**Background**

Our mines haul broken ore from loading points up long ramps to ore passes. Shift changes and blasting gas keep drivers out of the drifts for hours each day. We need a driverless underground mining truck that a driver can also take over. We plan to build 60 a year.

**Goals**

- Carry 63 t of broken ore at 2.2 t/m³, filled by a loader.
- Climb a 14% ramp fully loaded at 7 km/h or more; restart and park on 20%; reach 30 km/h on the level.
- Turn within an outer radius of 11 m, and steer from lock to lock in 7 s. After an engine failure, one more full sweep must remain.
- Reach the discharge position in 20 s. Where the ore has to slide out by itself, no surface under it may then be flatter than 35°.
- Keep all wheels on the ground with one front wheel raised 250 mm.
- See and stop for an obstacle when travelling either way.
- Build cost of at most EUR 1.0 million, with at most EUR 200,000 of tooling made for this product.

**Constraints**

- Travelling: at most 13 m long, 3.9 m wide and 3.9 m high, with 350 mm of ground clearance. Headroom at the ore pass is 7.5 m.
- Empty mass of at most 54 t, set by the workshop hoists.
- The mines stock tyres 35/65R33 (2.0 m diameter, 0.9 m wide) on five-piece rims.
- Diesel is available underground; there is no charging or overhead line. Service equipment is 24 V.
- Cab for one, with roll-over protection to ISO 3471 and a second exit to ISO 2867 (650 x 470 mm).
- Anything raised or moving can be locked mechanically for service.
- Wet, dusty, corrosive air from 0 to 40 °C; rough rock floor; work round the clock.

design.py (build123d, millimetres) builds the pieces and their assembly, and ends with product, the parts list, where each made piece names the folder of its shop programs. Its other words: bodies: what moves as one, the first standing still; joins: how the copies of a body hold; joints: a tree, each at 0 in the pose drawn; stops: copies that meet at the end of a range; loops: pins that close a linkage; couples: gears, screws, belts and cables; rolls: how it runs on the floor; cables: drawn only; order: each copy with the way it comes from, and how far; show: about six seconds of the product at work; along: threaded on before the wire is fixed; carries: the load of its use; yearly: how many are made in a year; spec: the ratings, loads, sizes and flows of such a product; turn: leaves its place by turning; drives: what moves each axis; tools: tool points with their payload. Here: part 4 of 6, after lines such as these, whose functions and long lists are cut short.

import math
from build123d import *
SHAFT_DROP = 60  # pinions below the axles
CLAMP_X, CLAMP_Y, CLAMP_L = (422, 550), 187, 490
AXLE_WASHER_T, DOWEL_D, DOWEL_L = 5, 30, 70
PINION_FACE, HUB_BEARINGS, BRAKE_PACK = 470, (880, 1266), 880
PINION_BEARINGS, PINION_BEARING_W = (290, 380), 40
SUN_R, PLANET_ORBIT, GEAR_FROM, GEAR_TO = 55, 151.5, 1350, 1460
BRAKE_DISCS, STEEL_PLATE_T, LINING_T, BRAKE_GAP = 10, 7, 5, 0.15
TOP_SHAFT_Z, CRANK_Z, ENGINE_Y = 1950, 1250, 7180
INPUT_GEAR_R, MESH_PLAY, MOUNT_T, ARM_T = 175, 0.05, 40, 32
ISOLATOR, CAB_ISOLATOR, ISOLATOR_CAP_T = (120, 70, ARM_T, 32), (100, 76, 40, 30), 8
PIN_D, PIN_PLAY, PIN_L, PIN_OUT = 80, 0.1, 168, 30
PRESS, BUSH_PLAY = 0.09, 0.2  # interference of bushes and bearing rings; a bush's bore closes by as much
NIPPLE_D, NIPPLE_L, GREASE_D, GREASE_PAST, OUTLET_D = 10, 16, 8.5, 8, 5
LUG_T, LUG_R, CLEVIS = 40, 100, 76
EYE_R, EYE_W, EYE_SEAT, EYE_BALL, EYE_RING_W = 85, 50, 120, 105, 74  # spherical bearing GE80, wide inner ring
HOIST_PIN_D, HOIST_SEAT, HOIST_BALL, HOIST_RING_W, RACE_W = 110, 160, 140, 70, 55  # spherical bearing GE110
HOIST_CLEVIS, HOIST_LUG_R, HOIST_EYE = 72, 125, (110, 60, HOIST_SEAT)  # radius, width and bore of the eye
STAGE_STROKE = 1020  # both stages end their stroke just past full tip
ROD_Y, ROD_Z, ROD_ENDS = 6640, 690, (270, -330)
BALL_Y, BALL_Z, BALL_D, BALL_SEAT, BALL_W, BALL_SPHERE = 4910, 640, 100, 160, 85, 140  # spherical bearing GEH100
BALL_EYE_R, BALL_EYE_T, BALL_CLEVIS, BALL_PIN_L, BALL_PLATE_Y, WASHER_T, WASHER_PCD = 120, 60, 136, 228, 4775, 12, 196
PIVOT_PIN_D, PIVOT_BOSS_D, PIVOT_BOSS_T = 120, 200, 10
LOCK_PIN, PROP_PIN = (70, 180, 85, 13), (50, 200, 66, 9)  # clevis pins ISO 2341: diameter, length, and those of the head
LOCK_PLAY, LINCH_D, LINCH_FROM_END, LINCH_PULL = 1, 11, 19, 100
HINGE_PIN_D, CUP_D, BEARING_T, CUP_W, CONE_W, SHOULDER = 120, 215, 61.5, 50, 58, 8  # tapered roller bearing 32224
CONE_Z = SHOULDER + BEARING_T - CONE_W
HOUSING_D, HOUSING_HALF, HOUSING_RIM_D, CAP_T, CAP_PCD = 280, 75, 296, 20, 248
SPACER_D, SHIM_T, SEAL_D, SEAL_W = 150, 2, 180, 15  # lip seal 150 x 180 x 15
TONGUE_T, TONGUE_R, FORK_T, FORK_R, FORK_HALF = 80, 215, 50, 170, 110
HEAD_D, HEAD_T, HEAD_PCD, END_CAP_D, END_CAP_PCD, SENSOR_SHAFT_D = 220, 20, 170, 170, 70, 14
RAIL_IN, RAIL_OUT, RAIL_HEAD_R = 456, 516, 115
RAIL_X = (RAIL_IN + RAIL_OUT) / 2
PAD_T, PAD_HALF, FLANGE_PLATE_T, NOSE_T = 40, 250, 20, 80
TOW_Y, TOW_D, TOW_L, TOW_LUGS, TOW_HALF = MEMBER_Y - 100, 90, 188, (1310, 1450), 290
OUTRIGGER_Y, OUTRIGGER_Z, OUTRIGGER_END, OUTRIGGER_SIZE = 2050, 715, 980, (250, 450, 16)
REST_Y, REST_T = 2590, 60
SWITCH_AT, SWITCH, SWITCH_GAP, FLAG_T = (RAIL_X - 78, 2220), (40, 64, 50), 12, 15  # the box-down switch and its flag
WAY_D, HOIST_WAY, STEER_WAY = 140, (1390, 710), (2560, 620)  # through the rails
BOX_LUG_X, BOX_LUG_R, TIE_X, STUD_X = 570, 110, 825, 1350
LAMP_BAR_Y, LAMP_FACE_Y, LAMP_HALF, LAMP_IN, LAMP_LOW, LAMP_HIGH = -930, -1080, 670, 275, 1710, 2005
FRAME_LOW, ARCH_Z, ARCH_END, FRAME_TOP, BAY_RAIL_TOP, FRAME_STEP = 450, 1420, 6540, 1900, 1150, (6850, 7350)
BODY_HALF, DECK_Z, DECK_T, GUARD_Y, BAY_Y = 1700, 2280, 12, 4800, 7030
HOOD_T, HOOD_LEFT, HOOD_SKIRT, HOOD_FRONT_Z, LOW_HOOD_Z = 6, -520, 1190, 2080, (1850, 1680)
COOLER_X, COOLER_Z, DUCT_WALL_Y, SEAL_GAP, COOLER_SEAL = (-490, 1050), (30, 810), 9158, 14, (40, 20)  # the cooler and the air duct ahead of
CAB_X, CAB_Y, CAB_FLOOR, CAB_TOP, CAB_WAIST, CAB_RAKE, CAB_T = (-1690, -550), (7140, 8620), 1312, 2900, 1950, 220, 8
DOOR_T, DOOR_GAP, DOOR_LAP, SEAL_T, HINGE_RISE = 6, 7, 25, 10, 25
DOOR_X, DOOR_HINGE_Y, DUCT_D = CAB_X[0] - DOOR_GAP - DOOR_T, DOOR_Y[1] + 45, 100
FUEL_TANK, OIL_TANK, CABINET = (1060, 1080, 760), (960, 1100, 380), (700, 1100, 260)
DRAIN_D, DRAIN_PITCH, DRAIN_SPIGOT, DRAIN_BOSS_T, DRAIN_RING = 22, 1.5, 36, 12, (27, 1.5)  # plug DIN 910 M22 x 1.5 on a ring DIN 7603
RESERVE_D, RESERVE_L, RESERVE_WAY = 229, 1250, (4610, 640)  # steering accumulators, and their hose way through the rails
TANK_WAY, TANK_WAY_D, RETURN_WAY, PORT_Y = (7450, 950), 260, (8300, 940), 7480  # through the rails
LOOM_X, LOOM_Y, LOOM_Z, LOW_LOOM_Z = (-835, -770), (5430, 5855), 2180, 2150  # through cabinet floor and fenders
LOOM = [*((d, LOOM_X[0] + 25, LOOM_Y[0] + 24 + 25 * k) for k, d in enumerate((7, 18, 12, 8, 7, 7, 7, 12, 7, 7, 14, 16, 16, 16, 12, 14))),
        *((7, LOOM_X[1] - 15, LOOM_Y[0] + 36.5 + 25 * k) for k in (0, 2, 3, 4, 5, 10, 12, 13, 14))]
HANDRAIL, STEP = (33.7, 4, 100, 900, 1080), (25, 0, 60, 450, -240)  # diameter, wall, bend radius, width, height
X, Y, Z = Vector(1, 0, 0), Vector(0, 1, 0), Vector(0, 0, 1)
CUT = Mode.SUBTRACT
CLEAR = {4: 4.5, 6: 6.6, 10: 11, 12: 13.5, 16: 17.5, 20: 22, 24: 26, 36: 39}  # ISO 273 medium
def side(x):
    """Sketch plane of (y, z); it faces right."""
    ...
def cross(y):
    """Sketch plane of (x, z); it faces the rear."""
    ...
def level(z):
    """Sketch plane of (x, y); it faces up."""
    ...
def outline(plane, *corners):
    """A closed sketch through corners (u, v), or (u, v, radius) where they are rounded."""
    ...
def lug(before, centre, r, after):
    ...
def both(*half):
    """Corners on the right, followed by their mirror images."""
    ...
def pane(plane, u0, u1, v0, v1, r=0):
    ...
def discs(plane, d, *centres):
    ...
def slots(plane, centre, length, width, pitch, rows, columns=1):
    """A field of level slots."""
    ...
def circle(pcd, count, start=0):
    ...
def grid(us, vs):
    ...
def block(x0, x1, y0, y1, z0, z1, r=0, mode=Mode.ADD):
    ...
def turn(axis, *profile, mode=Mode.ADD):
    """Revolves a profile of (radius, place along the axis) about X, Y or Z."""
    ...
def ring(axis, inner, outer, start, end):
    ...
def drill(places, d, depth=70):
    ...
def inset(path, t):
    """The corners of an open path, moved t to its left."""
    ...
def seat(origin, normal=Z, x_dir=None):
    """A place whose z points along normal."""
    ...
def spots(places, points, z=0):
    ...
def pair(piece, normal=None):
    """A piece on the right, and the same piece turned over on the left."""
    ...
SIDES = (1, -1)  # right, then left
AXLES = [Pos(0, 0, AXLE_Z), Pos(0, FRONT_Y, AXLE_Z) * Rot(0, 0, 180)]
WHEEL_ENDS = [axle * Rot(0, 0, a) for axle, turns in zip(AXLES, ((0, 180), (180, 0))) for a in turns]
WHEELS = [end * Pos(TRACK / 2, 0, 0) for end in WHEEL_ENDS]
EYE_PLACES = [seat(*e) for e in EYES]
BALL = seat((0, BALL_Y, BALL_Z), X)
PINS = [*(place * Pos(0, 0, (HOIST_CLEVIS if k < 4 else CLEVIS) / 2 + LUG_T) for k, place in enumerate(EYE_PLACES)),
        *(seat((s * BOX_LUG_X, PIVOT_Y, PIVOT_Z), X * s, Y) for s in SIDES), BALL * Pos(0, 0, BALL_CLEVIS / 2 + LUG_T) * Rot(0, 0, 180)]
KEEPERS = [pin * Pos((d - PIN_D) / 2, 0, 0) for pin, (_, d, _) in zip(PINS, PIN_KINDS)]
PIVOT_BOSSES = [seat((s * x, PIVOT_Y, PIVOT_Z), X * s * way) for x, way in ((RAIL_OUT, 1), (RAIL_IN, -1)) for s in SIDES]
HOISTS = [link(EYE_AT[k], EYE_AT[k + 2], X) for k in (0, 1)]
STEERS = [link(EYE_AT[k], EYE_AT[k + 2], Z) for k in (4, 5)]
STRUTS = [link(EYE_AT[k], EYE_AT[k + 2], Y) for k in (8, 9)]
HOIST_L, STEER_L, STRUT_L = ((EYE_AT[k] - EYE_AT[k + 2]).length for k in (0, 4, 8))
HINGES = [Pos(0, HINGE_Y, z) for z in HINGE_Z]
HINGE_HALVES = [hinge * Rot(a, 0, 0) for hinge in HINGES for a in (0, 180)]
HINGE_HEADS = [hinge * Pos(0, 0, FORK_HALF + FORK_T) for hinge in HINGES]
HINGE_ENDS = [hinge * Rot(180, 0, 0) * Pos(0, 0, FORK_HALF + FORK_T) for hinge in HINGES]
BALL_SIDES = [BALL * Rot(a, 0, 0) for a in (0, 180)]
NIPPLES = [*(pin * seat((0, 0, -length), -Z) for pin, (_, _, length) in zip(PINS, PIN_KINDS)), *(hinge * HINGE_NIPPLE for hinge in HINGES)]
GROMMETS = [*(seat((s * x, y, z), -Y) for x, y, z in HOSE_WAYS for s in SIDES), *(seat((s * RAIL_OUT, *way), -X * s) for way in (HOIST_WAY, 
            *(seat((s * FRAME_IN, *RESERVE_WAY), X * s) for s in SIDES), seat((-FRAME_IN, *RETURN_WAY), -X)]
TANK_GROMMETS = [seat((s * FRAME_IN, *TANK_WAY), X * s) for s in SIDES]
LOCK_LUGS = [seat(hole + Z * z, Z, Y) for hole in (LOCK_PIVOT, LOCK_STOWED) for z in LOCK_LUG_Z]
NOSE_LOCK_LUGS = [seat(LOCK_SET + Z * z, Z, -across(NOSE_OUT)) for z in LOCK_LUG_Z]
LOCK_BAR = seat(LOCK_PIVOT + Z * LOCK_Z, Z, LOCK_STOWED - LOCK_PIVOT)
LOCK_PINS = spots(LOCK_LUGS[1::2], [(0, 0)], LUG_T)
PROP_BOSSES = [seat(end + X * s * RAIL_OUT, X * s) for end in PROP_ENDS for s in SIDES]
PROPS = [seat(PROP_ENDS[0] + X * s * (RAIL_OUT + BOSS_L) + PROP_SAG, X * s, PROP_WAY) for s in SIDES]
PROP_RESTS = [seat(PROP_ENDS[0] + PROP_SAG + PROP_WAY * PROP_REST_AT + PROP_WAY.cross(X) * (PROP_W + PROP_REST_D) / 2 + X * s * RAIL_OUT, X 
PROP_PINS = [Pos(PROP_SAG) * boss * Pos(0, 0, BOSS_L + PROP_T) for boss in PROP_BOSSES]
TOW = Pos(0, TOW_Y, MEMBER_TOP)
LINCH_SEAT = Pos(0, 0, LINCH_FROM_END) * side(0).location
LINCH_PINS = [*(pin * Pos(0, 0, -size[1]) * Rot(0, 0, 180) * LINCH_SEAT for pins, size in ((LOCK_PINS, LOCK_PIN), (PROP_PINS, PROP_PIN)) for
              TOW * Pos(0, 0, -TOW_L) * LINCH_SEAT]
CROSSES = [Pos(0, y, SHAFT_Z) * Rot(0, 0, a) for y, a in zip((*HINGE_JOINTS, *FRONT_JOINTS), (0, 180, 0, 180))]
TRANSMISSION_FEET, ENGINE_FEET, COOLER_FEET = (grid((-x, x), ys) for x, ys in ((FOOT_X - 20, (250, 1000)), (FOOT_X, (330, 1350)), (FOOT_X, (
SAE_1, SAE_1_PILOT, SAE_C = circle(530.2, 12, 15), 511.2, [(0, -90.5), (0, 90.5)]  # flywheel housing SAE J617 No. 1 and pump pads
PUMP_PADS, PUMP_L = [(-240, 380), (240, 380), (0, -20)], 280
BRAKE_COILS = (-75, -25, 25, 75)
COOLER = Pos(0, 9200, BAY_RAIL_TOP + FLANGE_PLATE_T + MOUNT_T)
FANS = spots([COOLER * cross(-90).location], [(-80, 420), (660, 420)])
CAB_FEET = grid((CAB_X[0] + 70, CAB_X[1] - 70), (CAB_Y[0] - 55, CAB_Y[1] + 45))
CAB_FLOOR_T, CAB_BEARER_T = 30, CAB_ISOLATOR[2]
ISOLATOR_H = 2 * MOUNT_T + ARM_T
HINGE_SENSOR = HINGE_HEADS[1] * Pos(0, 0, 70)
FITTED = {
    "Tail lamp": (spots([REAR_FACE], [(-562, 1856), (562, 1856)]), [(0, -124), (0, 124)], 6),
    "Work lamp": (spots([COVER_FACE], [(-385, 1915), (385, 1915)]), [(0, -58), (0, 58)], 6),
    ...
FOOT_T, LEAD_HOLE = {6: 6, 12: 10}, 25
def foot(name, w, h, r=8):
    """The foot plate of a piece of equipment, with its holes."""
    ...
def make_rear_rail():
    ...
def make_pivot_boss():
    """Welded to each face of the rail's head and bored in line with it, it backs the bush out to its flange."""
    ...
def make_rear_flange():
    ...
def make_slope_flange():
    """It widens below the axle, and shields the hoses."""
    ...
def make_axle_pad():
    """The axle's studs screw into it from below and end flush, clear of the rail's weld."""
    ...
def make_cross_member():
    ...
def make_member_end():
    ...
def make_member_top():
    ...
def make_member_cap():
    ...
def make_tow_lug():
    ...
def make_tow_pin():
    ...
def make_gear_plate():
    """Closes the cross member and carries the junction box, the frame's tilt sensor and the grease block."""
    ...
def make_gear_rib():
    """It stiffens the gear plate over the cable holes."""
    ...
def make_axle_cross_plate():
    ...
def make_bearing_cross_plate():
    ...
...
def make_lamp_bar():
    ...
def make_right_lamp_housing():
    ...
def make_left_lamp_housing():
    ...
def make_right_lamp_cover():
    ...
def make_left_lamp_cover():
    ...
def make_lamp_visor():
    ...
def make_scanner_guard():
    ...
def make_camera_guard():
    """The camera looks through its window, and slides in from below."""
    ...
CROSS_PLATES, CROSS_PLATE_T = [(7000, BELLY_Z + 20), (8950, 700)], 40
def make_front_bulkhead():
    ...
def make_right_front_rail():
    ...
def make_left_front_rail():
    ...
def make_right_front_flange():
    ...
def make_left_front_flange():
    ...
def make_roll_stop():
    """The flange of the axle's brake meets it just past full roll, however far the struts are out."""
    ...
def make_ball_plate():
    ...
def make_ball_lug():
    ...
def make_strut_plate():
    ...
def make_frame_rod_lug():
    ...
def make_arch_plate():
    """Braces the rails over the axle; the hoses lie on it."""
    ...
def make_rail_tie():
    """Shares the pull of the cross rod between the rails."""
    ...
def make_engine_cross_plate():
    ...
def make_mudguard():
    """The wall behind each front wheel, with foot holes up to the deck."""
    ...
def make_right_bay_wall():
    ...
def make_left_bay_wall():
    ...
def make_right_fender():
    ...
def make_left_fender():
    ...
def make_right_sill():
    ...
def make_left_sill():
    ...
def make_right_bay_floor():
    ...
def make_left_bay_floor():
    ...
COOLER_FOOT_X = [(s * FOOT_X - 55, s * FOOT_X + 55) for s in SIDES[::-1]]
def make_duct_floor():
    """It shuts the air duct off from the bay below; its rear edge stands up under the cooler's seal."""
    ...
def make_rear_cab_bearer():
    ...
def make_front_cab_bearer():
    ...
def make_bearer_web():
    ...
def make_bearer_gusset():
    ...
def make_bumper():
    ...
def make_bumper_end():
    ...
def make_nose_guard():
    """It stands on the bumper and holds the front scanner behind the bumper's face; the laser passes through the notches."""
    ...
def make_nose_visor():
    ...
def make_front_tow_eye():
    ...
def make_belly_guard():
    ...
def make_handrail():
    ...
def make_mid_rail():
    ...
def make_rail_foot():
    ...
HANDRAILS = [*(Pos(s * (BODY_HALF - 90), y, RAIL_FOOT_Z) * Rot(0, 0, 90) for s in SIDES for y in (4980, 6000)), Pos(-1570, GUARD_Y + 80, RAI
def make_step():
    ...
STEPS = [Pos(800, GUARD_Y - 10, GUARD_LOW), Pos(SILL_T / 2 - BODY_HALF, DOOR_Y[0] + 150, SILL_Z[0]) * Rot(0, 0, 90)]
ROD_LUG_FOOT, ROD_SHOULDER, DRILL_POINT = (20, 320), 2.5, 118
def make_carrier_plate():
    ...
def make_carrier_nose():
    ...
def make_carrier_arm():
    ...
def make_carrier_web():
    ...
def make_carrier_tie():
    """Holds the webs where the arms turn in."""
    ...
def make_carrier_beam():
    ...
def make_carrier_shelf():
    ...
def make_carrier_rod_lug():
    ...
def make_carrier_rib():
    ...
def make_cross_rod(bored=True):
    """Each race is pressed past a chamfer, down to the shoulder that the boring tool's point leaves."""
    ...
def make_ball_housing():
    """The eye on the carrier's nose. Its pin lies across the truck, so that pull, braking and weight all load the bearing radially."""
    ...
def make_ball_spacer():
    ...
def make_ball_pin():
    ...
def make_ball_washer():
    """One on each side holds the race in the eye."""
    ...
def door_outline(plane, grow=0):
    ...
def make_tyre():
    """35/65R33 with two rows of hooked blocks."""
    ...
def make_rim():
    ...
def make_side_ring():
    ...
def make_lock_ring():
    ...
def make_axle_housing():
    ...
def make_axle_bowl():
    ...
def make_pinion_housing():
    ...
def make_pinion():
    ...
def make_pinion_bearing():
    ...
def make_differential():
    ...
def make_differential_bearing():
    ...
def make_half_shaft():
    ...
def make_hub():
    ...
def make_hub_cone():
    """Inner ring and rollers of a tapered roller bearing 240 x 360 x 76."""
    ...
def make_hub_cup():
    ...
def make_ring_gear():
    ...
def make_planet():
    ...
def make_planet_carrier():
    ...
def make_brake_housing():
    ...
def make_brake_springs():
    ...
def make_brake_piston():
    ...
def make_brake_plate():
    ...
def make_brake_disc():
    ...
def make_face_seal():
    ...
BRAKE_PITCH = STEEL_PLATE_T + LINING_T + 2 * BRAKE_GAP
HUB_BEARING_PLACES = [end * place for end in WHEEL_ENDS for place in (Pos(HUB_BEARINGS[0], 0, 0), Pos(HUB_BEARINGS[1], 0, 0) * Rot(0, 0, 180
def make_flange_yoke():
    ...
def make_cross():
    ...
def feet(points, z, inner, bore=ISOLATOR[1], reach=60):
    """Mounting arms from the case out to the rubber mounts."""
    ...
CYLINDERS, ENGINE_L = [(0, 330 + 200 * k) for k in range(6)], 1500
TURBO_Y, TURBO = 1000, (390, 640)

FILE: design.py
def make_engine():
    """Inline six, bore 144; the origin is on the crank axis at the SAE 1 flywheel housing."""
    with BuildPart() as engine:
        extrude(outline(cross(ENGINE_L), *both((170, -480, 30), (200, -170), (250, -150), (250, 150), (190, 260), (190, 560), (215, 560), (215, 740), (170, 750), (160, 880, 40))), ENGINE_L - 160)
        turn(Y, (0, 0), (290, 0), (290, 160), (0, 160))
        feet(ENGINE_FEET, BAY_RAIL_TOP + FLANGE_PLATE_T + MOUNT_T - CRANK_Z, 240)
        extrude(discs(cross(1400), 100, (255, 620), (-255, 640)), 1150)  # exhaust and inlet manifolds
        extrude(discs(cross(TURBO_Y + 190), 250, TURBO), 110)  # turbine and compressor
        extrude(discs(cross(TURBO_Y - 80), 250, TURBO), 110)
        extrude(discs(cross(TURBO_Y + 100), 120, TURBO), 200)
        extrude(discs(cross(520), 140, (-285, 130)), 380)  # starter
        extrude(discs(cross(ENGINE_L), 190, (-270, 330)), 260)  # alternator
        block(-245, -185, 650, 1000, 260, 500, 10)  # engine controller
        extrude(discs(level(20), 110, *((295, y) for y in (550, 680, 810))), 260)  # oil filters
        extrude(outline(cross(ENGINE_L - 30), *both((150, -460), (180, -150), (215, 0), (150, 200))), ENGINE_L - 220, mode=CUT)
        extrude(discs(level(150), 144, *CYLINDERS), 410, mode=CUT)
        extrude(pane(cross(ENGINE_L - 30), -140, 140, 700, 860, 20), ENGINE_L - 220, mode=CUT)
        turn(Y, (0, 0), (SAE_1_PILOT / 2, 0), (SAE_1_PILOT / 2, 130), (60.05, 130), (60.05, ENGINE_L), (0, ENGINE_L), mode=CUT)
        drill(spots([cross(0).location], SAE_1), 12, 30)
    return engine.part


def make_crankshaft():
    with BuildPart() as crank:
        turn(Y, (0, 20), (240, 20), (240, 110), (60, 110), (60, ENGINE_L + 20), (170, ENGINE_L + 20), (170, ENGINE_L + 80), (0, ENGINE_L + 80))
        for (_, y), angle in zip(CYLINDERS, (0, 120, 240, 240, 120, 0)):
            with Locations(Pos(0, y, 0) * Rot(90, 0, angle)):
                with Locations((45, 0, 0)):
                    Cylinder(100, 110)
        with BuildSketch(cross(70)):
            RegularPolygon(38, 6, major_radius=False)
        extrude(amount=50, mode=CUT)
    return crank.part


def make_pump():
    with BuildPart() as pump:
        block(-70, 70, -112, 112, 0, 25, 40)
        block(-85, 85, -72, 72, 25, PUMP_L - 30, 30)
        block(-70, 70, -50, 50, PUMP_L - 30, PUMP_L, 20)  # SAE A pad of the through drive
        drill(SAE_C, CLEAR[16], 25)
        drill([(x, y, PUMP_L) for x, y in FITTED["Cooling pump"][1]], 12, 22)
    return pump.part


def make_cooling_pump():
    return boxed("Cooling pump", (134, 96), 76, 120, 120, 20)


def make_cooler():
    """Radiator, charge-air and oil coolers in one frame, with two fan cowls."""
    with BuildPart() as cooler:
        block(*COOLER_X, -90, 90, *COOLER_Z)
        feet(COOLER_FEET, 0, 380, CLEAR[16], 55)
        for edges in COOLER_FOOT_X:
            block(*edges, -130, 130, 0, COOLER_Z[0])
        drill([(x, y, 0) for x, y in COOLER_FEET], CLEAR[16], ARM_T)
        for fan in FANS:
            face = Plane(COOLER.inverse() * fan)
            extrude(discs(face, 700), 130)
            extrude(discs(face, 680), 130, mode=CUT)
            extrude(discs(face, 50), 40)
            with BuildSketch(face.offset(130)) as guard:  # wire guard
                Circle(350)
                with GridLocations(40, 1, 17, 1):
                    Rectangle(34, 700, mode=CUT)
                Rectangle(700, 12)
            extrude(guard.sketch, 5)
        block(-440, 1000, 60, 90, 80, 760, mode=CUT)
    return cooler.part


def make_cooler_seal():
    """It runs round the cooler and its feet; duct wall and duct floor squeeze it from 20 to 14."""
    (w, t), ((_, b), (c, d)) = COOLER_SEAL, COOLER_FOOT_X
    (left, right), (low, high) = COOLER_X, COOLER_Z
    edge = [(left, 0), (b, 0), (b, low), (c, low), (c, 0), (d, 0), (d, low), (right, low), (right, high), (left, high)]
    face = cross(DUCT_WALL_Y - COOLER.position.Y + (w - HOOD_T) / 2)
    with BuildPart() as seal:
        extrude(outline(face, *inset([edge[-1], *edge, edge[0]], -t)[1:-1]), w)
        extrude(outline(face, *edge), w, mode=CUT)
    return seal.part


def make_fan():
    with BuildPart() as fan:
        turn(Z, (25.1, 15), (90, 15), (90, 115), (0, 115), (0, 41), (25.1, 41))
        with Locations(*(Rot(0, 0, 45 * k) * Pos(205, 0, 65) * Rot(30, 0, 0) for k in range(8))):
            Box(250, 120, 6)
    return fan.part


def make_rubber_mount():
    with BuildPart() as mount:
        turn(Z, (0, 4), (50, 4), (50, MOUNT_T - 4), (15, MOUNT_T - 4), (15, MOUNT_T - 26), (0, MOUNT_T - 26))
    return mount.part


def make_mount_stud():
    with BuildPart() as stud:
        turn(Z, (0, -18), (8, -18), (8, 0), (50, 0), (50, 4), (0, 4))
    return stud.part


def make_mount_core():
    with BuildPart() as core:
        turn(Z, (0, MOUNT_T - 26), (15, MOUNT_T - 26), (15, MOUNT_T - 4), (50, MOUNT_T - 4), (50, MOUNT_T), (0, MOUNT_T))
        drill([(0, 0, MOUNT_T)], 16, 22)
    return core.part


def isolator_half(d, bore, seat_t, t, sleeve):
    """One of the two rubbers of a captive isolator; z = 0 is the middle of the seat."""
    turn(Z, (sleeve / 2, 0), (bore / 2 - 1, 0), (bore / 2, 1), (bore / 2, seat_t / 2), (d / 2, seat_t / 2), (d / 2, seat_t / 2 + t), (sleeve / 2, seat_t / 2 + t))


def make_isolator():
    with BuildPart() as rubber:
        isolator_half(*ISOLATOR, 36)
    return rubber.part


def make_isolator_sleeve():
    r, t = ISOLATOR[0] / 2, ISOLATOR_CAP_T
    with BuildPart() as sleeve:
        turn(Z, (11, 0), (r, 0), (r, t), (18, t), (18, ISOLATOR_H - t - 1), (17, ISOLATOR_H - t), (11, ISOLATOR_H - t))
    return sleeve.part


def make_isolator_cap():
    with BuildPart() as cap:
        ring(Z, 11, ISOLATOR[0] / 2, ISOLATOR_H - ISOLATOR_CAP_T, ISOLATOR_H)
    return cap.part


def make_cab_isolator():
    with BuildPart() as rubber:
        isolator_half(*CAB_ISOLATOR, 56)
    return rubber.part


CAB_SLEEVE_HALF = CAB_BEARER_T / 2 + CAB_ISOLATOR[3]


def make_cab_sleeve():
    """The cab's bolt screws into it; its flange is wider than the bearer's bore, so that steel holds the cab in a roll-over."""
    r, half = CAB_ISOLATOR[0] / 2, CAB_SLEEVE_HALF
    with BuildPart() as sleeve:
        turn(Z, (0, -half - 20), (r, -half - 20), (r, -half), (28, -half), (28, half - 1), (27, half), (0, half))
        with BuildSketch(level(-half - 20)):
            RegularPolygon(HEX[36][0] / 2, 6, major_radius=False)
        extrude(amount=-15)
        drill([(0, 0, half)], 36, 85)
    return sleeve.part


# ================================================================ bought: cylinders, along z from the first pin
PLAIN_EYE = (EYE_R, EYE_W, EYE_SEAT)


def cylinder_eye(z, reach, r, width, bore):
    """An eye at z with a flat neck that runs to z + reach."""
    with BuildSketch(side(0)) as shape:
        with Locations((0, z)):
            Circle(r)
        with Locations((0, z + reach / 2)):
            Rectangle(r - 19, abs(reach))
        with Locations((0, z)):
            Circle((bore - PRESS) / 2, mode=CUT)
    extrude(shape.sketch, width / 2, both=True)


def barrel(d, bore, rod, start, end, gland=70, head=PLAIN_EYE):
    cylinder_eye(0, start, *head)
    turn(Z, (0, start), (d / 2 - 10, start), (d / 2, start + 10), (d / 2, end - 60), (d / 2 + 6, end - 60), (d / 2 + 6, end), (rod / 2 + 0.05, end),
         (rod / 2 + 0.05, end - gland), (bore / 2, end - gland), (bore / 2, start + 30), (0, start + 30))


def piston_rod(length, bore, rod, piston, neck, head=PLAIN_EYE):
    cylinder_eye(length, -neck, *head)
    turn(Z, (0, piston), (bore / 2 - 0.05, piston), (bore / 2 - 0.05, piston + 60), (rod / 2, piston + 60), (rod / 2, length - neck), (0, length - neck))


def make_steering_barrel():
    with BuildPart() as part:
        barrel(170, 140, 70, 130, 1270)
    return part.part


def make_steering_rod():
    with BuildPart() as part:
        piston_rod(STEER_L, 140, 70, 590, 130)
    return part.part


def make_hoist_barrel():
    with BuildPart() as part:
        barrel(210, 180, 170, 150, 1360, 1110 - STAGE_STROKE, HOIST_EYE)
    return part.part


def make_hoist_stage():
    with BuildPart() as part:
        turn(Z, (75, 190), (89.95, 190), (89.95, 250), (85, 250), (85, 1380), (92, 1380), (92, 1430), (70.05, 1430), (70.05, 280 + STAGE_STROKE), (75, 280 + STAGE_STROKE))
    return part.part


def make_hoist_rod():
    with BuildPart() as part:
        piston_rod(HOIST_L, 150, 140, 220, 165, HOIST_EYE)
        extrude(discs(level(220), 100), 1150, mode=CUT)
    return part.part


def make_strut_barrel():
    with BuildPart() as part:
        barrel(180, 150, 110, 130, 580)
    return part.part


def make_strut_rod():
    with BuildPart() as part:
        piston_rod(STRUT_L, 150, 110, 305, 130)
    return part.part


def ball_ring(bore, ball, width):
    with BuildPart() as part:
        Sphere(ball / 2)
        Cylinder(ball, width, mode=Mode.INTERSECT)
        Hole(bore / 2)
    return part.part


def ball_race(d, ball, width):
    with BuildPart() as part:
        Cylinder(d / 2, width)
        chamfer(part.edges().filter_by(GeomType.CIRCLE), 1)
        Sphere(ball / 2 + 0.05, mode=CUT)
    return part.part


def make_eye_ball():
    with BuildPart() as part:
        Sphere(EYE_BALL / 2)
        Cylinder(45, EYE_RING_W)
        Cylinder(EYE_BALL, EYE_RING_W, mode=Mode.INTERSECT)
        Hole(PIN_D / 2)
    return part.part


def make_eye_race():
    return ball_race(EYE_SEAT, EYE_BALL, 45)


def make_hoist_ball():
    return ball_ring(HOIST_PIN_D, HOIST_BALL, HOIST_RING_W)


def make_hoist_race():
    return ball_race(HOIST_SEAT, HOIST_BALL, RACE_W)


def make_nose_ball():
    return ball_ring(BALL_D, BALL_SPHERE, BALL_W)


def make_nose_race():
    return ball_race(BALL_SEAT, BALL_SPHERE, RACE_W)


def make_hinge_cone():
    with BuildPart() as cone:
        turn(Z, (HINGE_PIN_D / 2, CONE_Z), (88, CONE_Z), (101, SHOULDER + CUP_W), (78, CONE_Z + CONE_W), (HINGE_PIN_D / 2, CONE_Z + CONE_W))
    return cone.part


def make_hinge_cup():
    with BuildPart() as cup:
        turn(Z, (88.1, SHOULDER), (CUP_D / 2 - 2.5, SHOULDER), (CUP_D / 2, SHOULDER + 2.5), (CUP_D / 2, SHOULDER + CUP_W), (101.1, SHOULDER + CUP_W), (88.1, CONE_Z))
    return cup.part


def make_hinge_seal():
    with BuildPart() as seal:
        turn(Z, (SPACER_D / 2, 2), (80, 2), (80, 10), (86, 10), (86, 0), (SEAL_D / 2, 0), (SEAL_D / 2, SEAL_W), (SPACER_D / 2 + 1, SEAL_W))
    return seal.part


def make_hinge_shim():
    with BuildPart() as shim:
        ring(Z, HINGE_PIN_D / 2 + 0.2, SPACER_D / 2, -SHIM_T, 0)
    return shim.part


def make_grease_nipple():
    with BuildPart() as nipple:
        hexagon(11, 5)
        turn(Z, (1, -8), (NIPPLE_D / 2, -8), (NIPPLE_D / 2, 5), (2.5, 10), (3.3, 13), (2, NIPPLE_L), (1, NIPPLE_L))
    return nipple.part


def grommet(d):
    """A liner for a hose way in plate up to 60 thick."""
    with BuildPart() as liner:
        turn(Z, (d / 2 - 5, -5), (d / 2 + 10, -5), (d / 2 + 10, 0), (d / 2, 0), (d / 2, 60), (d / 2 - 5, 60))
    return liner.part


def make_grommet():
    return grommet(WAY_D)


def make_tank_grommet():
    return grommet(TANK_WAY_D)


def make_hinge_sensor():
    with BuildPart() as sensor:
        block(-54, 54, -32, 32, 8, 14, 8)
        extrude(discs(level(14), 58), 40)
        drill([(-42, 0, 10), (42, 0, 10)], CLEAR[6], 10)
        drill([(0, 0, 8)], SENSOR_SHAFT_D + 0.15, 20)
    return sensor.part


def make_sensor_shaft():
    with BuildPart() as shaft:
        turn(Z, (0, -66), (6, -66), (6, -50), (11, -50), (11, -38), (SENSOR_SHAFT_D / 2, -38), (SENSOR_SHAFT_D / 2, 26), (0, 26))
    return shaft.part


# ================================================================ bought: lamps, sensors and equipment, each on its foot plate
def boxed(name, plate, w, h, depth, r=8):
    """A plain case on its foot plate."""
    with BuildPart() as case:
        foot(name, *plate)
        block(-w / 2, w / 2, -h / 2, h / 2, FOOT_T[FITTED[name][2]], depth, r)
        fillet(case.edges().group_by(Axis.Z)[-1], r / 2)
    return case.part


def make_tail_lamp():
    return boxed("Tail lamp", (128, 266), 122, 226, 26)


def make_red_lens():
    with BuildPart() as lens:
        block(-54, 54, -10, 106, 26, 44, 12)
        fillet(lens.edges().group_by(Axis.Z)[-1], 6)
    return lens.part


def make_amber_lens():
    with BuildPart() as lens:
        block(-54, 54, -106, -16, 26, 44, 12)
        fillet(lens.edges().group_by(Axis.Z)[-1], 6)
    return lens.part


def make_work_lamp():
    with BuildPart() as lamp:
        foot("Work lamp", 60, 136)
        block(-47, 47, -47, 47, 6, 52, 20)
        extrude(discs(level(46), 36, *grid((-20, 20), (-20, 20))), 6, mode=CUT)
        for x, y in grid((-27, -9, 9, 27), (-47, 47)):  # cooling fins
            block(x - 4, x + 4, y - 6, y + 6, 6, 52, mode=CUT)
    return lamp.part


def make_work_lens():
    with BuildPart() as lens:
        extrude(discs(level(46), 36), 7)
    return lens.part


def make_head_lamp():
    with BuildPart() as lamp:
        foot("Head lamp", 80, 196)
        extrude(discs(level(6), 150), 60)
    return lamp.part


def make_head_lens():
    with BuildPart() as lens:
        extrude(discs(level(66), 134), 10)
        fillet(lens.edges().group_by(Axis.Z)[-1], 6)
    return lens.part


def make_reversing_alarm():
    with BuildPart() as alarm:
        foot("Reversing alarm", 110, 70, 14)
        turn(Z, (0, 6), (34, 6), (34, 44), (28, 44), (10, 28), (0, 28))
        extrude(discs(level(6), 14, *grid((-45, 45), [14])), -4, mode=CUT)
    return alarm.part


def make_stop_button():
    with BuildPart() as button:
        foot("Stop button", 82, 40)
        turn(Z, (0, 6), (14, 6), (14, 24), (20, 24), (20, 36, 8), (0, 36))
    return button.part


def make_camera():
    with BuildPart() as camera:
        foot("Camera", 108, 76)
        block(-35, 35, -36, 36, 6, 80, 12)
        turn(Z, (0, 80), (24, 80), (24, 96), (19, 96), (17, 90), (0, 92))
    return camera.part


SCANNER_REACH = 175


def make_scanner():
    """The laser's axis is y; the cap and the plug box stand above and below its window."""
    with BuildPart() as scanner:
        block(-100, 100, -75, 115, 0, 6, 8)
        drill(FITTED["Scanner"][1], CLEAR[6], 6)
        block(-76, 76, -55, 135, 6, 100)
        for low, high in ((72, 135), (-55, -42)):
            extrude(outline(Plane.XZ.offset(-high), (-76, 100), *lug((76, 100), (0, SCANNER_REACH), 76, (-76, 100))[:-1]), high - low)
        block(-76, 76, -150, -55, 6, 190, 6)
        extrude(discs(level(190), 26, *grid((-54, -20, 20, 54), [-122])), 22)
        extrude(discs(level(190), 16, *grid((-42, 42), [-85])), 16)
        with BuildSketch(level(190)) as heads:  # screws of the plug box
            with Locations(*grid((-65, 65), [-68])):
                RegularPolygon(6.5, 6, major_radius=False)
        extrude(heads.sketch, 5)
        extrude(discs(cross(180), 18, (-27, SCANNER_REACH)), 45)
    return scanner.part


def make_scanner_window():
    with BuildPart() as window:
        loft([outline(Plane.XZ.offset(-y), *lug((r, 100), (0, SCANNER_REACH), r, (-r, 100))) for y, r in ((-42, 66), (72, 74))])
    return window.part


def make_radio():
    with BuildPart() as radio:
        foot("Radio", 70, 146)
        block(-25, 25, -45, 45, 6, 130)
        with Locations(Pos(0, 0, 170) * Rot(90, 0, 0)):
            Cylinder(53, 236)
    return radio.part


def make_radio_cap():
    with BuildPart() as cap:
        extrude(discs(level(0), 112), 22)
        fillet(cap.edges().group_by(Axis.Z)[-1], 5)
        extrude(discs(level(22), 20, (0, 0)), 18)
    return cap.part


def make_junction_box():
    """A case with the seam of its lid and a lock."""
    with BuildPart() as case:
        add(boxed("Junction box", (236, 60), 190, 162, 120))
        block(-95, 95, -81, 81, 100, 102, mode=CUT)
        block(-92, 92, -78, 78, 100, 102, 5)
        extrude(discs(level(120), 22, (-65, -50)), 5)
    return case.part


def make_grease_block():
    return boxed("Grease block", (60, 152), 76, 108, 110, 4)


def make_tilt_sensor():
    return boxed("Tilt sensor", (60, 152), 76, 108, 110, 4)


def make_box_switch():
    """It hangs under the rail's flange, and senses the box's flag through its inner side."""
    return boxed("Box switch", (SWITCH[0], 104), *SWITCH, 4)


def make_antenna():
    with BuildPart() as antenna:
        foot("Antenna", 112, 60)
        turn(Z, (0, 6), (30, 6), (22, 50), (12, 60), (12, 220, 10), (0, 220))
    return antenna.part


def make_beacon():
    with BuildPart() as beacon:
        foot("Beacon", 162, 110, 30)
        turn(Z, (0, 6), (54, 6), (50, 130, 30), (0, 130))
    return beacon.part


def make_main_switch():
    with BuildPart() as switch:
        foot("Main switch", 134, 90)
        extrude(discs(level(6), 80), 40)
        block(-8, 8, -50, 50, 46, 70, 4)
    return switch.part


def make_controller():
    return boxed("Controller", (254, 150), 200, 170, 60)


def make_navigation_computer():
    return boxed("Navigation computer", (200, 374), 240, 320, 130)


def make_terminal_rail():
    return boxed("Terminal rail", (36, 240), 50, 200, 54, 4)


def make_fuse_box():
    return boxed("Fuse box", (254, 150), 200, 200, 60)


def make_button_panel():
    """Park button, brake release button and the key that resets a stop."""
    with BuildPart() as panel:
        add(boxed("Button panel", (184, 60), 140, 70, 30))
        extrude(discs(level(30), 30, *grid((-45, 0, 45), [0])), 12)
    return panel.part


def make_cabinet_gasket():
    """It lies on the rim of the cabinet; the lid squeezes it from 9 to 6."""
    w, l, h = CABINET
    with BuildPart() as gasket:
        block(11 - w / 2, w / 2 - 11, 4 - l / 2, l / 2 - 4, h - 10, h - 1)
        block(33 - w / 2, w / 2 - 33, 26 - l / 2, l / 2 - 26, h - 10, h - 1, mode=CUT)
    return gasket.part


def make_loom_seal():
    """It grips each cable, and is squeezed to 20 between cabinet and fender."""
    with BuildPart() as seal:
        block(LOOM_X[0] - 20, LOOM_X[1] + 20, LOOM_Y[0] - 20, LOOM_Y[1] + 20, DECK_Z - 4, DECK_Z + 20, 10)
        for d, x, y in LOOM:
            drill([(x, y, DECK_Z)], d)
    return seal.part


def make_display():
    with BuildPart() as display:
        foot("Display", 144, 60)
        block(-30, 30, -12, 12, 6, 80)
        block(-130, 130, -22, 22, 80, 260, 10)
    return display.part


def make_tip_lever():
    with BuildPart() as lever:
        foot("Tip lever", 112, 70)
        turn(Z, (0, 6), (32, 6), (10, 50), (10, 90), (20, 100), (20, 170, 15), (0, 170))
    return lever.part


def make_steering_column():
    with BuildPart() as column:
        foot("Steering column", 186, 110)
        extrude(discs(level(6), 90), 70)
        with Locations(Pos(0, 0, 60) * Rot(35, 0, 0)):
            Cylinder(30, 200, align=(Align.CENTER, Align.CENTER, Align.MIN))
            with Locations((0, 0, 200)):
                Torus(175, 15)
                Box(340, 50, 14)
    return column.part


def make_door_hinge():
    """The foot with its pin, and the stop that the leaf's heel meets at 90 degrees."""
    with BuildPart() as hinge:
        block(-15, 75, -55, 55, 0, 6, 4)
        drill(FITTED["Door hinge"][1], CLEAR[6], 6)
        for y in (55, -28):
            extrude(pane(cross(y), -10, 10, 2, HINGE_RISE + 10, 4), 27)
        extrude(discs(cross(30), 10, (0, HINGE_RISE)), 60)
        block(-15, -5, -28, 28, 6, 12)
    return hinge.part


def make_hinge_leaf():
    face, knuckle = cross(27.8), (0, HINGE_RISE)
    with BuildPart() as leaf:
        extrude(discs(face, 20, knuckle), 55.6)
        extrude(pane(face, -75, -2, DOOR_GAP + DOOR_T, HINGE_RISE - 2), 55.6)
        extrude(pane(face, 0, 18, HINGE_RISE - 5, HINGE_RISE + 5), 55.6)
        extrude(discs(face, 10.1, knuckle), 55.6, mode=CUT)
    return leaf.part


CAM_FACE = -(DOOR_T + DOOR_GAP + CAB_T)


def make_door_latch():
    with BuildPart() as latch:
        block(-58, 188, -32, 32, 0, 6, 8)
        extrude(discs(level(0), 30), CAM_FACE + 0.2)
        block(16, 28, -18, -10, 6, 14)
        block(-18, -10, 16, 28, 6, 14)
        drill(FITTED["Door latch"][1], CLEAR[6], 6)
        Hole(7.05)
    return latch.part


def make_door_handle():
    """Handle, spindle and ramped cam; the cam's long end is the inside lever."""
    with BuildPart() as handle:
        extrude(outline(Plane.XZ.offset(-10), (-10, 6), (30, 6), (30, 24, 6), (130, 24, 4), (130, 36, 4), (-10, 36, 8)), 20)
        extrude(discs(level(6), 14), CAM_FACE - 6)
        extrude(outline(side(-85), *both((15, CAM_FACE - 8), (15, CAM_FACE - 4), (8, CAM_FACE))), 185)
    return handle.part


def make_door_seal():
    """The shut door squeezes it from 10 to 7."""
    face = side(DOOR_X + DOOR_T)
    with BuildPart() as seal:
        extrude(door_outline(face, DOOR_LAP - 3), SEAL_T)
        extrude(door_outline(face, 4), SEAL_T, mode=CUT)
    return seal.part


def make_door_switch():
    """It senses through the side that faces the doorway."""
    return boxed("Door switch", (36, 104), 34, 64, 30, 4)


def make_pedal():
    with BuildPart() as pedal:
        foot("Pedal", 90, 244)
        extrude(outline(side(-40), (-90, 6), (40, 6), (40, 90), (85, 150), (75, 160), (-90, 25)), 80)
    return pedal.part


def make_rest_pad():
    return boxed("Rest pad", (190, 536), 180, 470, REST_T)


def make_main_valve():
    with BuildPart() as valve:
        foot("Main valve", 380, 300)
        block(-145, 145, -110, 110, 10, 150)
        extrude(discs(cross(170), 56, *grid((-100, 0, 100), [80])), 340)
    return valve.part


def make_brake_valve():
    """Each circuit has a release solenoid and a proportional one."""
    with BuildPart() as valve:
        add(boxed("Brake valve", (300, 120), 220, 160, 130))
        extrude(discs(cross(130), 42, *grid(BRAKE_COILS, [100])), 55)
    return valve.part


def make_emergency_pump():
    with BuildPart() as pump:
        foot("Emergency pump", 260, 200)
        block(-60, 60, -90, 90, 10, 50)
        revolve(outline(Plane.XY.offset(95), (0, -165), (55, -165), (55, -80), (75, -80), (75, 165, 15), (0, 165)), Axis((0, 0, 95), Y))
    return pump.part


def make_accumulator():
    with BuildPart() as bottle:
        foot("Accumulator", 60, 440)
        block(-25, 25, -120, 120, 10, 40)
        revolve(outline(Plane.XY.offset(100), (0, -175), (78, -175, 70), (78, 175, 70), (0, 175)), Axis((0, 0, 100), Y))
    return bottle.part

def make_steering_accumulator():
    """The bottle stands in two clamps on its bracket, over its safety block."""
    r, half, axis = RESERVE_D / 2, RESERVE_L / 2, 20 + RESERVE_D / 2
    port = RESERVE_WAY[1] - FITTED["Steering accumulator"][0][0].position.Z
    with BuildPart() as bottle:
        foot("Steering accumulator", 316, 860)
        revolve(outline(level(axis), (0, port), (40, port), (40, 40 - half), (r, 40 - half, r - 45), (r, 40 + half, r - 25), (20, 40 + half), (20, 85 + half), (0, 85 + half)),
                Axis((0, 0, axis), Y))
        block(-45, 45, port - 40, port + 40, axis - 55, axis + 45, 6)
        for y in (-300, 300):
            extrude(outline(cross(y + 20), *lug((r - 20, FOOT_T[12]), (0, axis), r + 4, (20 - r, FOOT_T[12]))), 40)
    return bottle.part


def make_return_filter():
    """Its bowl unscrews downward."""
    with BuildPart() as can:
        foot("Return filter", 270, 300)
        block(-90, 90, 60, 180, 10, 190, 15)
        revolve(outline(Plane.XY.offset(100), (0, -270), (82, -270, 30), (82, 60), (0, 60)), Axis((0, 0, 100), Y))
    return can.part


def make_air_cleaner():
    """Its lid faces the hood's flank."""
    with BuildPart() as cleaner:
        foot("Air cleaner", 560, 350)
        block(-200, 200, -100, 100, 10, 120)
        revolve(outline(Plane.XY.offset(320), (-420, 0), (420, 0), (420, 250, 40), (-420, 250, 40)), Axis((0, 0, 320), X))
        revolve(pane(Plane.XY.offset(320), -370, -350, 245, 256), Axis((0, 0, 320), X))
        revolve(outline(Plane.XY.offset(320), (-410, 0), (410, 0), (410, 240, 30), (-410, 240, 30)), Axis((0, 0, 320), X), mode=CUT)
    return cleaner.part


def make_exhaust_filter():
    with BuildPart() as can:
        foot("Exhaust filter", 500, 500, 20)
        turn(Z, (0, -120), (100, -120), (100, 8), (190, 8), (285, 110), (285, 1155, 80), (0, 1155))
        turn(Z, (0, -120), (96, -120), (96, 14), (167, 14), (255, 122), (255, 1125, 55), (0, 1125), mode=CUT)
    return can.part


def make_battery():
    with BuildPart() as battery:
        foot("Battery", 230, 600)
        block(-111, 111, -256, 256, 10, 215, 8)
        extrude(discs(level(215), 18, (-70, -215), (70, -215)), 18)
    return battery.part


def make_filler():
    with BuildPart() as neck:
        turn(Z, (25, 0), (44, 0), (44, 14), (34, 14), (34, 30), (38, 30), (38, 50, 4), (0, 50), (0, 44), (25, 44))
    return neck.part


def make_breather():
    with BuildPart() as vent:
        turn(Z, (25, 0), (40, 0), (40, 16), (48, 16), (48, 50, 8), (0, 50), (0, 46), (25, 46))
    return vent.part


def make_oil_breather():
    """It stands behind the cab, within reach from the ground."""
    with BuildPart() as vent:
        foot("Oil breather", 134, 60)
        block(-25, 25, -25, 25, 6, 75, 6)
        revolve(outline(Plane.XY.offset(52), (0, 25), (42, 25), (42, 120, 10), (0, 120)), Axis((0, 0, 52), Y))
    return vent.part


def make_tank_cover():
    """The cover of the oil tank's cleaning hole, with the sight glass."""
    with BuildPart() as cover:
        foot("Tank cover", 180, 256, 20)
        block(-18, 18, -110, 110, 6, 26, 16)
    return cover.part


def make_seat():
    with BuildPart() as chair:
        foot("Seat", 400, 450)
        block(-130, 130, -160, 160, 10, 320, 30)
        extrude(outline(side(-250), (-270, 320, 20), (240, 320, 30), (250, 450, 50), (-150, 430, 30), (-250, 1150, 45), (-360, 1140, 45)), 500)
    return chair.part


def make_air_conditioner():
    with BuildPart() as unit:
        foot("Air conditioner", 900, 300)
        block(-400, 400, -250, 250, 10, 260, 30)
        block(-390, 390, -240, 240, 20, 240, 20, mode=CUT)
        extrude(slots(level(240), (0, 0), 320, 24, 50, 8, 2), 20, mode=CUT)
    return unit.part


def make_extinguisher():
    with BuildPart() as bottle:
        foot("Extinguisher", 160, 850)
        block(-60, 60, -250, 250, 10, 50)
        revolve(outline(Plane.XY.offset(175), (0, -370), (150, -370, 110), (150, 370, 110), (0, 370)), Axis((0, 0, 175), Y))
        revolve(outline(Plane.XY.offset(175), (0, -360), (140, -360, 100), (140, 360, 100), (0, 360)), Axis((0, 0, 175), Y), mode=CUT)
    return bottle.part


def make_grease_pump():
    with BuildPart() as pump:
        foot("Grease pump", 300, 160)
        block(-100, 100, -90, 90, 10, 130, 20)
        turn(Z, (0, 130), (90, 130), (90, 380, 15), (0, 380))
    return pump.part


# ================================================================ bought: fasteners
HEX = {6: (10, 4), 10: (16, 6.4), 12: (18, 7.5), 16: (24, 10), 20: (30, 12.5), 24: (36, 15), 36: (55, 22.5)}  # ISO 4017: across flats, height


def hexagon(flats, height):
    with BuildSketch() as shape:
        RegularPolygon(flats / 2, 6, major_radius=False)
    extrude(shape.sketch, height)
    turn(Z, (0, 0), (0.6 * flats, 0), (0.6 * flats, height - 0.07 * flats), (0.48 * flats, height), (0, height), mode=Mode.INTERSECT)


def make_bolt(d, length):
    with BuildPart() as bolt:
        hexagon(*HEX[d])
        turn(Z, (0, -length), (d / 2 - 0.6, -length), (d / 2, 0.6 - length), (d / 2, 0), (0, 0))
    return bolt.part


def make_nut(d, height):
    with BuildPart() as nut:
        hexagon(HEX[d][0], height)
        Hole(d / 2)
    return nut.part


def make_drain_plug():
    r, collar = DRAIN_D / 2, DRAIN_RING[0] / 2
    with BuildPart() as plug:
        hexagon(17, 12)
        turn(Z, (0, -14), (r - 1, -14), (r, -13), (r, 0), (collar, 0), (collar, 4), (0, 4))
    return plug.part


def make_drain_ring():
    with BuildPart() as seal:
        ring(Z, DRAIN_D / 2 + 0.1, DRAIN_RING[0] / 2, 0, DRAIN_RING[1])
    return seal.part


def make_axle_stud():
    with BuildPart() as stud:
        turn(Z, (0, -CLAMP_L), (16, -CLAMP_L), (18, 2 - CLAMP_L), (18, -2), (16, 0), (0, 0))
    return stud.part


def make_axle_washer():
    with BuildPart() as washer:
        ring(Z, 18.5, 33, 0, AXLE_WASHER_T)
    return washer.part


def make_axle_dowel():
    r, half = DOWEL_D / 2 + 0.01, DOWEL_L / 2
    with BuildPart() as dowel:
        turn(Z, (0, -half), (r - 1, -half), (r, 3 - half), (r, half - 3), (r - 1, half), (0, half))
    return dowel.part


def clevis_pin(d, length, head_d, head_t):
    r, head = d / 2, head_d / 2
    with BuildPart() as pin:
        turn(Z, (0, -length), (r - 3, -length), (r, 5 - length), (r, 0), (head, 0), (head, head_t - 2), (head - 2, head_t), (0, head_t))
        drill([Pos(0, 0, -length) * LINCH_SEAT], LINCH_D)
    return pin.part


def make_lock_pin():
    return clevis_pin(*LOCK_PIN)


def make_prop_pin():
    return clevis_pin(*PROP_PIN)


def make_linch_pin():
    with BuildPart() as pin:
        turn(Z, (0, -45), (3, -45), (LINCH_D / 2, -40), (LINCH_D / 2, 36), (0, 36))
        block(-9, 9, -5, 5, 36, 52, 2)
        with Locations(Pos(0, 0, 68) * Rot(90, 0, 0)):
            Torus(22, 2)
    return pin.part


def make_standoff():
    with BuildPart() as post:
        with BuildSketch():
            RegularPolygon(3.5, 6, major_radius=False)
        extrude(amount=-10)
        extrude(discs(level(-16), 4), 6)
        drill([Pos()], 4, 8)
    return post.part


def make_board_screw():
    with BuildPart() as screw:
        turn(Z, (0, -8), (2, -8), (2, 0), (4, 0), (4, 3.1, 1.5), (0, 3.1))
    return screw.part


# ================================================================ assembly
def placed(places, piece):
    return [place * piece for place in places]


def fitted(name, piece):
    return placed(FITTED[name][0], piece)


def clevis(piece, way, gap=CLEVIS):
    """A lug and its fellow across the gap."""
    return [Pos() * piece, Pos(way * (gap + LUG_T)) * piece]


def clevises(piece, way, gap=CLEVIS):
    return [copy for plate in clevis(piece, way, gap) for copy in pair(plate)]


def along_axles(offsets):
    return [end * Pos(x, 0, 0) for end in WHEEL_ENDS for x in offsets]


def both_ways(places):
    return [place * Rot(a, 0, 0) for place in places for a in (0, 180)]


if __name__ == "__main__":
    assembly = Compound(children=[
        Pos() * make_rear_belly(),  # Rear belly-1
        *pair(make_rear_rail()),  # Rear rail
        Pos() * make_axle_cross_plate(),  # Axle cross plate-1
        Pos() * make_bearing_cross_plate(),  # Bearing cross plate-1
        Pos() * make_end_cross_plate(),  # End cross plate-1
        Pos() * make_rear_bulkhead(),  # Rear bulkhead-1
        *pair(make_nose_plate()),  # Nose plate
        *placed(HINGES, make_tongue()),  # Tongue
        *pair(make_tongue_gusset()),  # Tongue gusset
        *placed(HINGES, make_hinge_housing()),  # Hinge housing
        *pair(make_steering_stop()),  # Steering stop
        *placed([Pos(), Pos(-2 * RAIL_X, 0, 0)], make_rear_flange()),  # Rear flange
        *placed([Rot(0, 0, 90 - 90 * s) * Pos(RAIL_OUT, s * OUTRIGGER_Y, OUTRIGGER_Z) for s in SIDES], make_outrigger()),  # Outrigger
        *pair(make_outrigger_cap()),  # Outrigger cap
        *clevises(make_hoist_base_lug(), -X, HOIST_CLEVIS),  # Hoist base lug
        *clevises(make_steering_base_lug(), -Z),  # Steering base lug
        *pair(make_slope_flange()),  # Slope flange
        *pair(make_axle_pad()),  # Axle pad
        Pos() * make_gear_plate(),  # Gear plate-1
        Pos() * make_gear_rib(),  # Gear rib-1
        Pos() * make_member_top(),  # Member top-1
        Pos() * make_cross_member(),  # Cross member-1
        *pair(make_member_end()),  # Member end
        *pair(make_member_cap()),  # Member cap
        *placed([Pos(0, 0, z) for z in TOW_LUGS], make_tow_lug()),  # Tow lug
        TOW * make_tow_pin(),  # Tow pin-1
        *placed(PROP_BOSSES, make_prop_boss()),  # Prop boss
        *placed(PROP_RESTS, make_prop_rest()),  # Prop rest
        *placed(PROPS, make_box_prop()),  # Box prop
        *placed(PROP_PINS, make_prop_pin()),  # Prop pin
        *placed(LOCK_LUGS, make_lock_lug()),  # Lock lug
        *placed(NOSE_LOCK_LUGS, make_nose_lock_lug()),  # Nose lock lug
        LOCK_BAR * make_lock_bar(),  # Lock bar-1
        *placed(LOCK_PINS, make_lock_pin()),  # Lock pin
        *placed(LINCH_PINS, make_linch_pin()),  # Linch pin
        *placed(PIVOT_BOSSES, make_pivot_boss()),  # Pivot boss
        *placed(spots(PIVOT_BOSSES, [(0, 0)], PIVOT_BOSS_T), make_pivot_bush()),  # Pivot bush

        *placed(HINGE_HALVES, make_hinge_cup()),  # Hinge cup
        *placed(HINGE_HALVES, make_hinge_cone()),  # Hinge cone
        *placed(spots(HINGE_HALVES, [(0, 0)], HOUSING_HALF), make_bearing_cap()),  # Bearing cap
        *placed(spots(HINGE_HALVES, [(0, 0)], HOUSING_HALF + CAP_T - SEAL_W), make_hinge_seal()),  # Hinge seal
        *placed(spots(HINGE_HALVES, [(0, 0)], SHOULDER + BEARING_T), make_hinge_spacer()),  # Hinge spacer
        *placed(spots(HINGE_HALVES, [(0, 0)], FORK_HALF), make_hinge_shim()),  # Hinge shim
        *placed(spots(HINGES, [(0, 0)], -CONE_Z), make_setting_ring()),  # Setting ring
        *placed(HINGE_HEADS, make_hinge_pin()),  # Hinge pin
        *placed(HINGE_HEADS, make_pin_head()),  # Pin head
        *placed(HINGE_ENDS, make_end_cap()),  # End cap
        Pos() * make_sensor_bracket(),  # Sensor bracket-1
        HINGE_SENSOR * make_hinge_sensor(),  # Hinge sensor-1
        HINGE_SENSOR * make_sensor_shaft(),  # Sensor shaft-1
        *placed(PINS[:4], make_hoist_pin()),  # Hoist pin
        *placed(PINS[4:14], make_link_pin()),  # Link pin
        *placed(PINS[14:16], make_pivot_pin()),  # Pivot pin
        *placed(KEEPERS, make_keeper()),  # Keeper
        *placed(NIPPLES, make_grease_nipple()),  # Grease nipple
        *placed(GROMMETS, make_grommet()),  # Grommet
        *placed(TANK_GROMMETS, make_tank_grommet()),  # Tank grommet
        *placed(EYE_PLACES[:4], make_hoist_race()),  # Hoist race
        *placed(EYE_PLACES[:4], make_hoist_ball()),  # Hoist ball
        *placed(EYE_PLACES[4:], make_eye_race()),  # Eye race
        *placed(EYE_PLACES[4:], make_eye_ball()),  # Eye ball
        *placed(HOISTS, make_hoist_barrel()),  # Hoist barrel
        *placed(HOISTS, make_hoist_stage()),  # Hoist stage
        *placed(HOISTS, make_hoist_rod()),  # Hoist rod
        *placed(STEERS, make_steering_barrel()),  # Steering barrel
        *placed(STEERS, make_steering_rod()),  # Steering rod
        *placed(STRUTS, make_strut_barrel()),  # Strut barrel
        *placed(STRUTS, make_strut_rod()),  # Strut rod

        Pos() * make_rear_floor(),  # Rear floor-1
        *pair(make_floor_wing()),  # Floor wing
        Pos() * make_front_floor(),  # Front floor-1
        *pair(make_trough_wall()),  # Trough wall
        *pair(make_well_front()),  # Well front
        *pair(make_well_roof()),  # Well roof
        *pair(make_lower_side()),  # Lower side
        *pair(make_deflector()),  # Deflector
        *pair(make_well_cap()),  # Well cap
        Pos() * make_bow(),  # Bow-1
        *pair(make_lower_corner()),  # Lower corner
        *pair(make_box_side()),  # Box side
        *pair(make_upper_corner()),  # Upper corner
        Pos() * make_head_wall(),  # Head wall-1
        Pos() * make_ramp(),  # Ramp-1
        Pos() * make_tail_beam(),  # Tail beam-1
        *pair(RIM_PLACES[0] * make_side_rim(), Z),  # Side rim
        *pair(RIM_PLACES[1] * make_corner_rim(), Z),  # Corner rim
        RIM_PLACES[2] * make_head_rim(),  # Head rim-1
        *pair(make_rim_strap(), X),  # Rim strap
        *pair(make_lifting_ear()),  # Lifting ear
        *clevises(make_pivot_lug(), -X, 2 * (BOX_LUG_X - LUG_T - RAIL_X)),  # Pivot lug
        *pair(make_outer_hoist_lug()),  # Outer hoist lug
        *pair(make_inner_hoist_lug()),  # Inner hoist lug
        *pair(make_hoist_rib()),  # Hoist rib
        *pair(make_runner()),  # Runner
        Pos() * make_box_flag(),  # Box flag-1
        *placed(BOW_RIBS, make_bow_rib()),  # Bow rib
        *pair(make_tie_lug()),  # Tie lug
        *placed(ROOF_BOSSES, make_roof_boss()),  # Roof boss
        REFLECTOR * make_reflector(),  # Reflector-1
        Pos() * make_lamp_bar(),  # Lamp bar-1
        Pos() * make_right_lamp_housing(),  # Right lamp housing-1
        Pos() * make_left_lamp_housing(),  # Left lamp housing-1
        Pos() * make_right_lamp_cover(),  # Right lamp cover-1
        Pos() * make_left_lamp_cover(),  # Left lamp cover-1
        *placed([Pos(x, 0, z) for z in (LAMP_LOW, LAMP_HIGH - 6) for x in (0, -LAMP_IN - LAMP_HALF)], make_lamp_visor()),  # Lamp visor
        Pos() * make_scanner_guard(),  # Scanner guard-1
        Pos() * make_camera_guard(),  # Camera guard-1

        Pos() * make_front_bulkhead(),  # Front bulkhead-1
        Pos() * make_right_front_rail(),  # Right front rail-1
        Pos() * make_left_front_rail(),  # Left front rail-1
        Pos() * make_ball_plate(),  # Ball plate-1
        *clevis(make_ball_lug(), -X, BALL_CLEVIS),  # Ball lug
        *clevis(make_strut_plate(), -Y),  # Strut plate
        *clevis(make_frame_rod_lug(), -Y),  # Frame rod lug
        *placed([Pos(0, *at) for at in CROSS_PLATES], make_engine_cross_plate()),  # Engine cross plate
        Pos() * make_arch_plate(),  # Arch plate-1
        Pos() * make_rail_tie(),  # Rail tie-1
        Pos() * make_right_front_flange(),  # Right front flange-1
        Pos() * make_left_front_flange(),  # Left front flange-1
        *pair(make_roll_stop()),  # Roll stop
        *placed([HINGES[0] * Pos(0, 0, -FORK_HALF - FORK_T), *(HINGES[1] * Pos(0, 0, z) for z in (-FORK_HALF - FORK_T, FORK_HALF))], make_fork_plate()),  # Fork plate
        HINGES[0] * Pos(0, 0, FORK_HALF) * make_steering_fork(),  # Steering fork-1
        *pair(make_steering_ear()),  # Steering ear
        *pair(make_mudguard()),  # Mudguard
        Pos() * make_right_bay_wall(),  # Right bay wall-1
        Pos() * make_left_bay_wall(),  # Left bay wall-1
        Pos() * make_right_fender(),  # Right fender-1
        Pos() * make_left_fender(),  # Left fender-1
        Pos() * make_right_bay_floor(),  # Right bay floor-1
        Pos() * make_left_bay_floor(),  # Left bay floor-1
        Pos() * make_right_sill(),  # Right sill-1
        Pos() * make_left_sill(),  # Left sill-1
        Pos() * make_duct_floor(),  # Duct floor-1
        Pos() * make_rear_cab_bearer(),  # Rear cab bearer-1
        Pos() * make_bearer_web(),  # Bearer web-1
        Pos() * make_front_cab_bearer(),  # Front cab bearer-1
        *placed([Pos(CAB_FEET[3][0] + s * 80, 0, 0) for s in SIDES], make_bearer_gusset()),  # Bearer gusset
        Pos() * make_bumper(),  # Bumper-1
        *pair(make_bumper_end()),  # Bumper end
        Pos() * make_nose_guard(),  # Nose guard-1
        Pos() * make_nose_visor(),  # Nose visor-1
        *pair(make_front_tow_eye()),  # Front tow eye
        *placed(spots(HANDRAILS, [(0, 0), (HANDRAIL[3], 0)]), make_rail_foot()),  # Rail foot
        *placed(HANDRAILS, make_handrail()),  # Handrail
        *placed(spots(HANDRAILS, [(HANDRAIL[0] / 2, 0)], HANDRAIL[4] / 2), make_mid_rail()),  # Mid rail
        *placed(STEPS, make_step()),  # Step
        Pos() * make_belly_guard(),  # Belly guard-1

        Pos() * make_carrier_plate(),  # Carrier plate-1
        Pos() * make_carrier_nose(),  # Carrier nose-1
        *pair(make_carrier_arm()),  # Carrier arm
        *pair(make_carrier_web()),  # Carrier web
        Pos() * make_carrier_tie(),  # Carrier tie-1
        *clevis(make_carrier_beam(), Y),  # Carrier beam
        Pos() * make_carrier_shelf(),  # Carrier shelf-1
        *clevis(make_carrier_rod_lug(), -Y),  # Carrier rod lug
        *placed([Pos(x, 0, 0) for x in (ROD_LUG_FOOT[0] + 30, ROD_LUG_FOOT[1] - 30)], make_carrier_rib()),  # Carrier rib
        PINS[16] * make_ball_pin(),  # Ball pin-1
        *placed(spots(BALL_SIDES, [(0, 0)], BALL_W / 2), make_ball_spacer()),  # Ball spacer
        BALL * make_nose_ball(),  # Nose ball-1
        BALL * make_nose_race(),  # Nose race-1
        *placed(spots(BALL_SIDES, [(0, 0)], BALL_EYE_T / 2), make_ball_washer()),  # Ball washer
        Pos() * make_ball_housing(),  # Ball housing-1
        seat((sum(ROD_ENDS) / 2, ROD_Y, ROD_Z), Y) * make_cross_rod(),  # Cross rod-1

        *placed(AXLES, make_axle_housing()),  # Axle housing
        *placed(AXLES, make_axle_bowl()),  # Axle bowl
        *placed(AXLES, make_pinion_housing()),  # Pinion housing
        *placed([axle * Pos(0, 0, -SHAFT_DROP) for axle in AXLES], make_pinion()),  # Pinion
        *placed([axle * Pos(0, y, -SHAFT_DROP) for axle in AXLES for y in PINION_BEARINGS], make_pinion_bearing()),  # Pinion bearing
        *placed(AXLES, make_differential()),  # Differential
        *placed(WHEEL_ENDS, make_differential_bearing()),  # Differential bearing
        *placed(WHEEL_ENDS, make_half_shaft()),  # Half shaft
        *placed(WHEEL_ENDS, make_hub()),  # Hub
        *placed(HUB_BEARING_PLACES, make_hub_cone()),  # Hub cone
        *placed(HUB_BEARING_PLACES, make_hub_cup()),  # Hub cup
        *placed(WHEEL_ENDS, make_ring_gear()),  # Ring gear
        *placed([end * Pos(0, *centre) for end in WHEEL_ENDS for centre in circle(2 * PLANET_ORBIT, 3)], make_planet()),  # Planet
        *placed(WHEEL_ENDS, make_planet_carrier()),  # Planet carrier
        *placed(WHEEL_ENDS, make_brake_housing()),  # Brake housing
        *placed(WHEEL_ENDS, make_brake_springs()),  # Brake springs
        *placed(WHEEL_ENDS, make_brake_piston()),  # Brake piston
        *placed(along_axles([BRAKE_PACK + k * BRAKE_PITCH for k in range(BRAKE_DISCS + 1)]), make_brake_plate()),  # Brake plate
        *placed(along_axles([BRAKE_PACK + STEEL_PLATE_T + BRAKE_GAP + k * BRAKE_PITCH for k in range(BRAKE_DISCS)]), make_brake_disc()),  # Brake disc
        *placed(WHEEL_ENDS, make_face_seal()),  # Face seal
        *placed(WHEELS, make_tyre()),  # Tyre
        *placed(WHEELS, make_rim()),  # Rim
        *placed(WHEELS, make_side_ring()),  # Side ring
        *placed(WHEELS, make_lock_ring()),  # Lock ring

        *placed(CROSSES, make_flange_yoke()),  # Flange yoke
        *placed(CROSSES, make_cross()),  # Cross
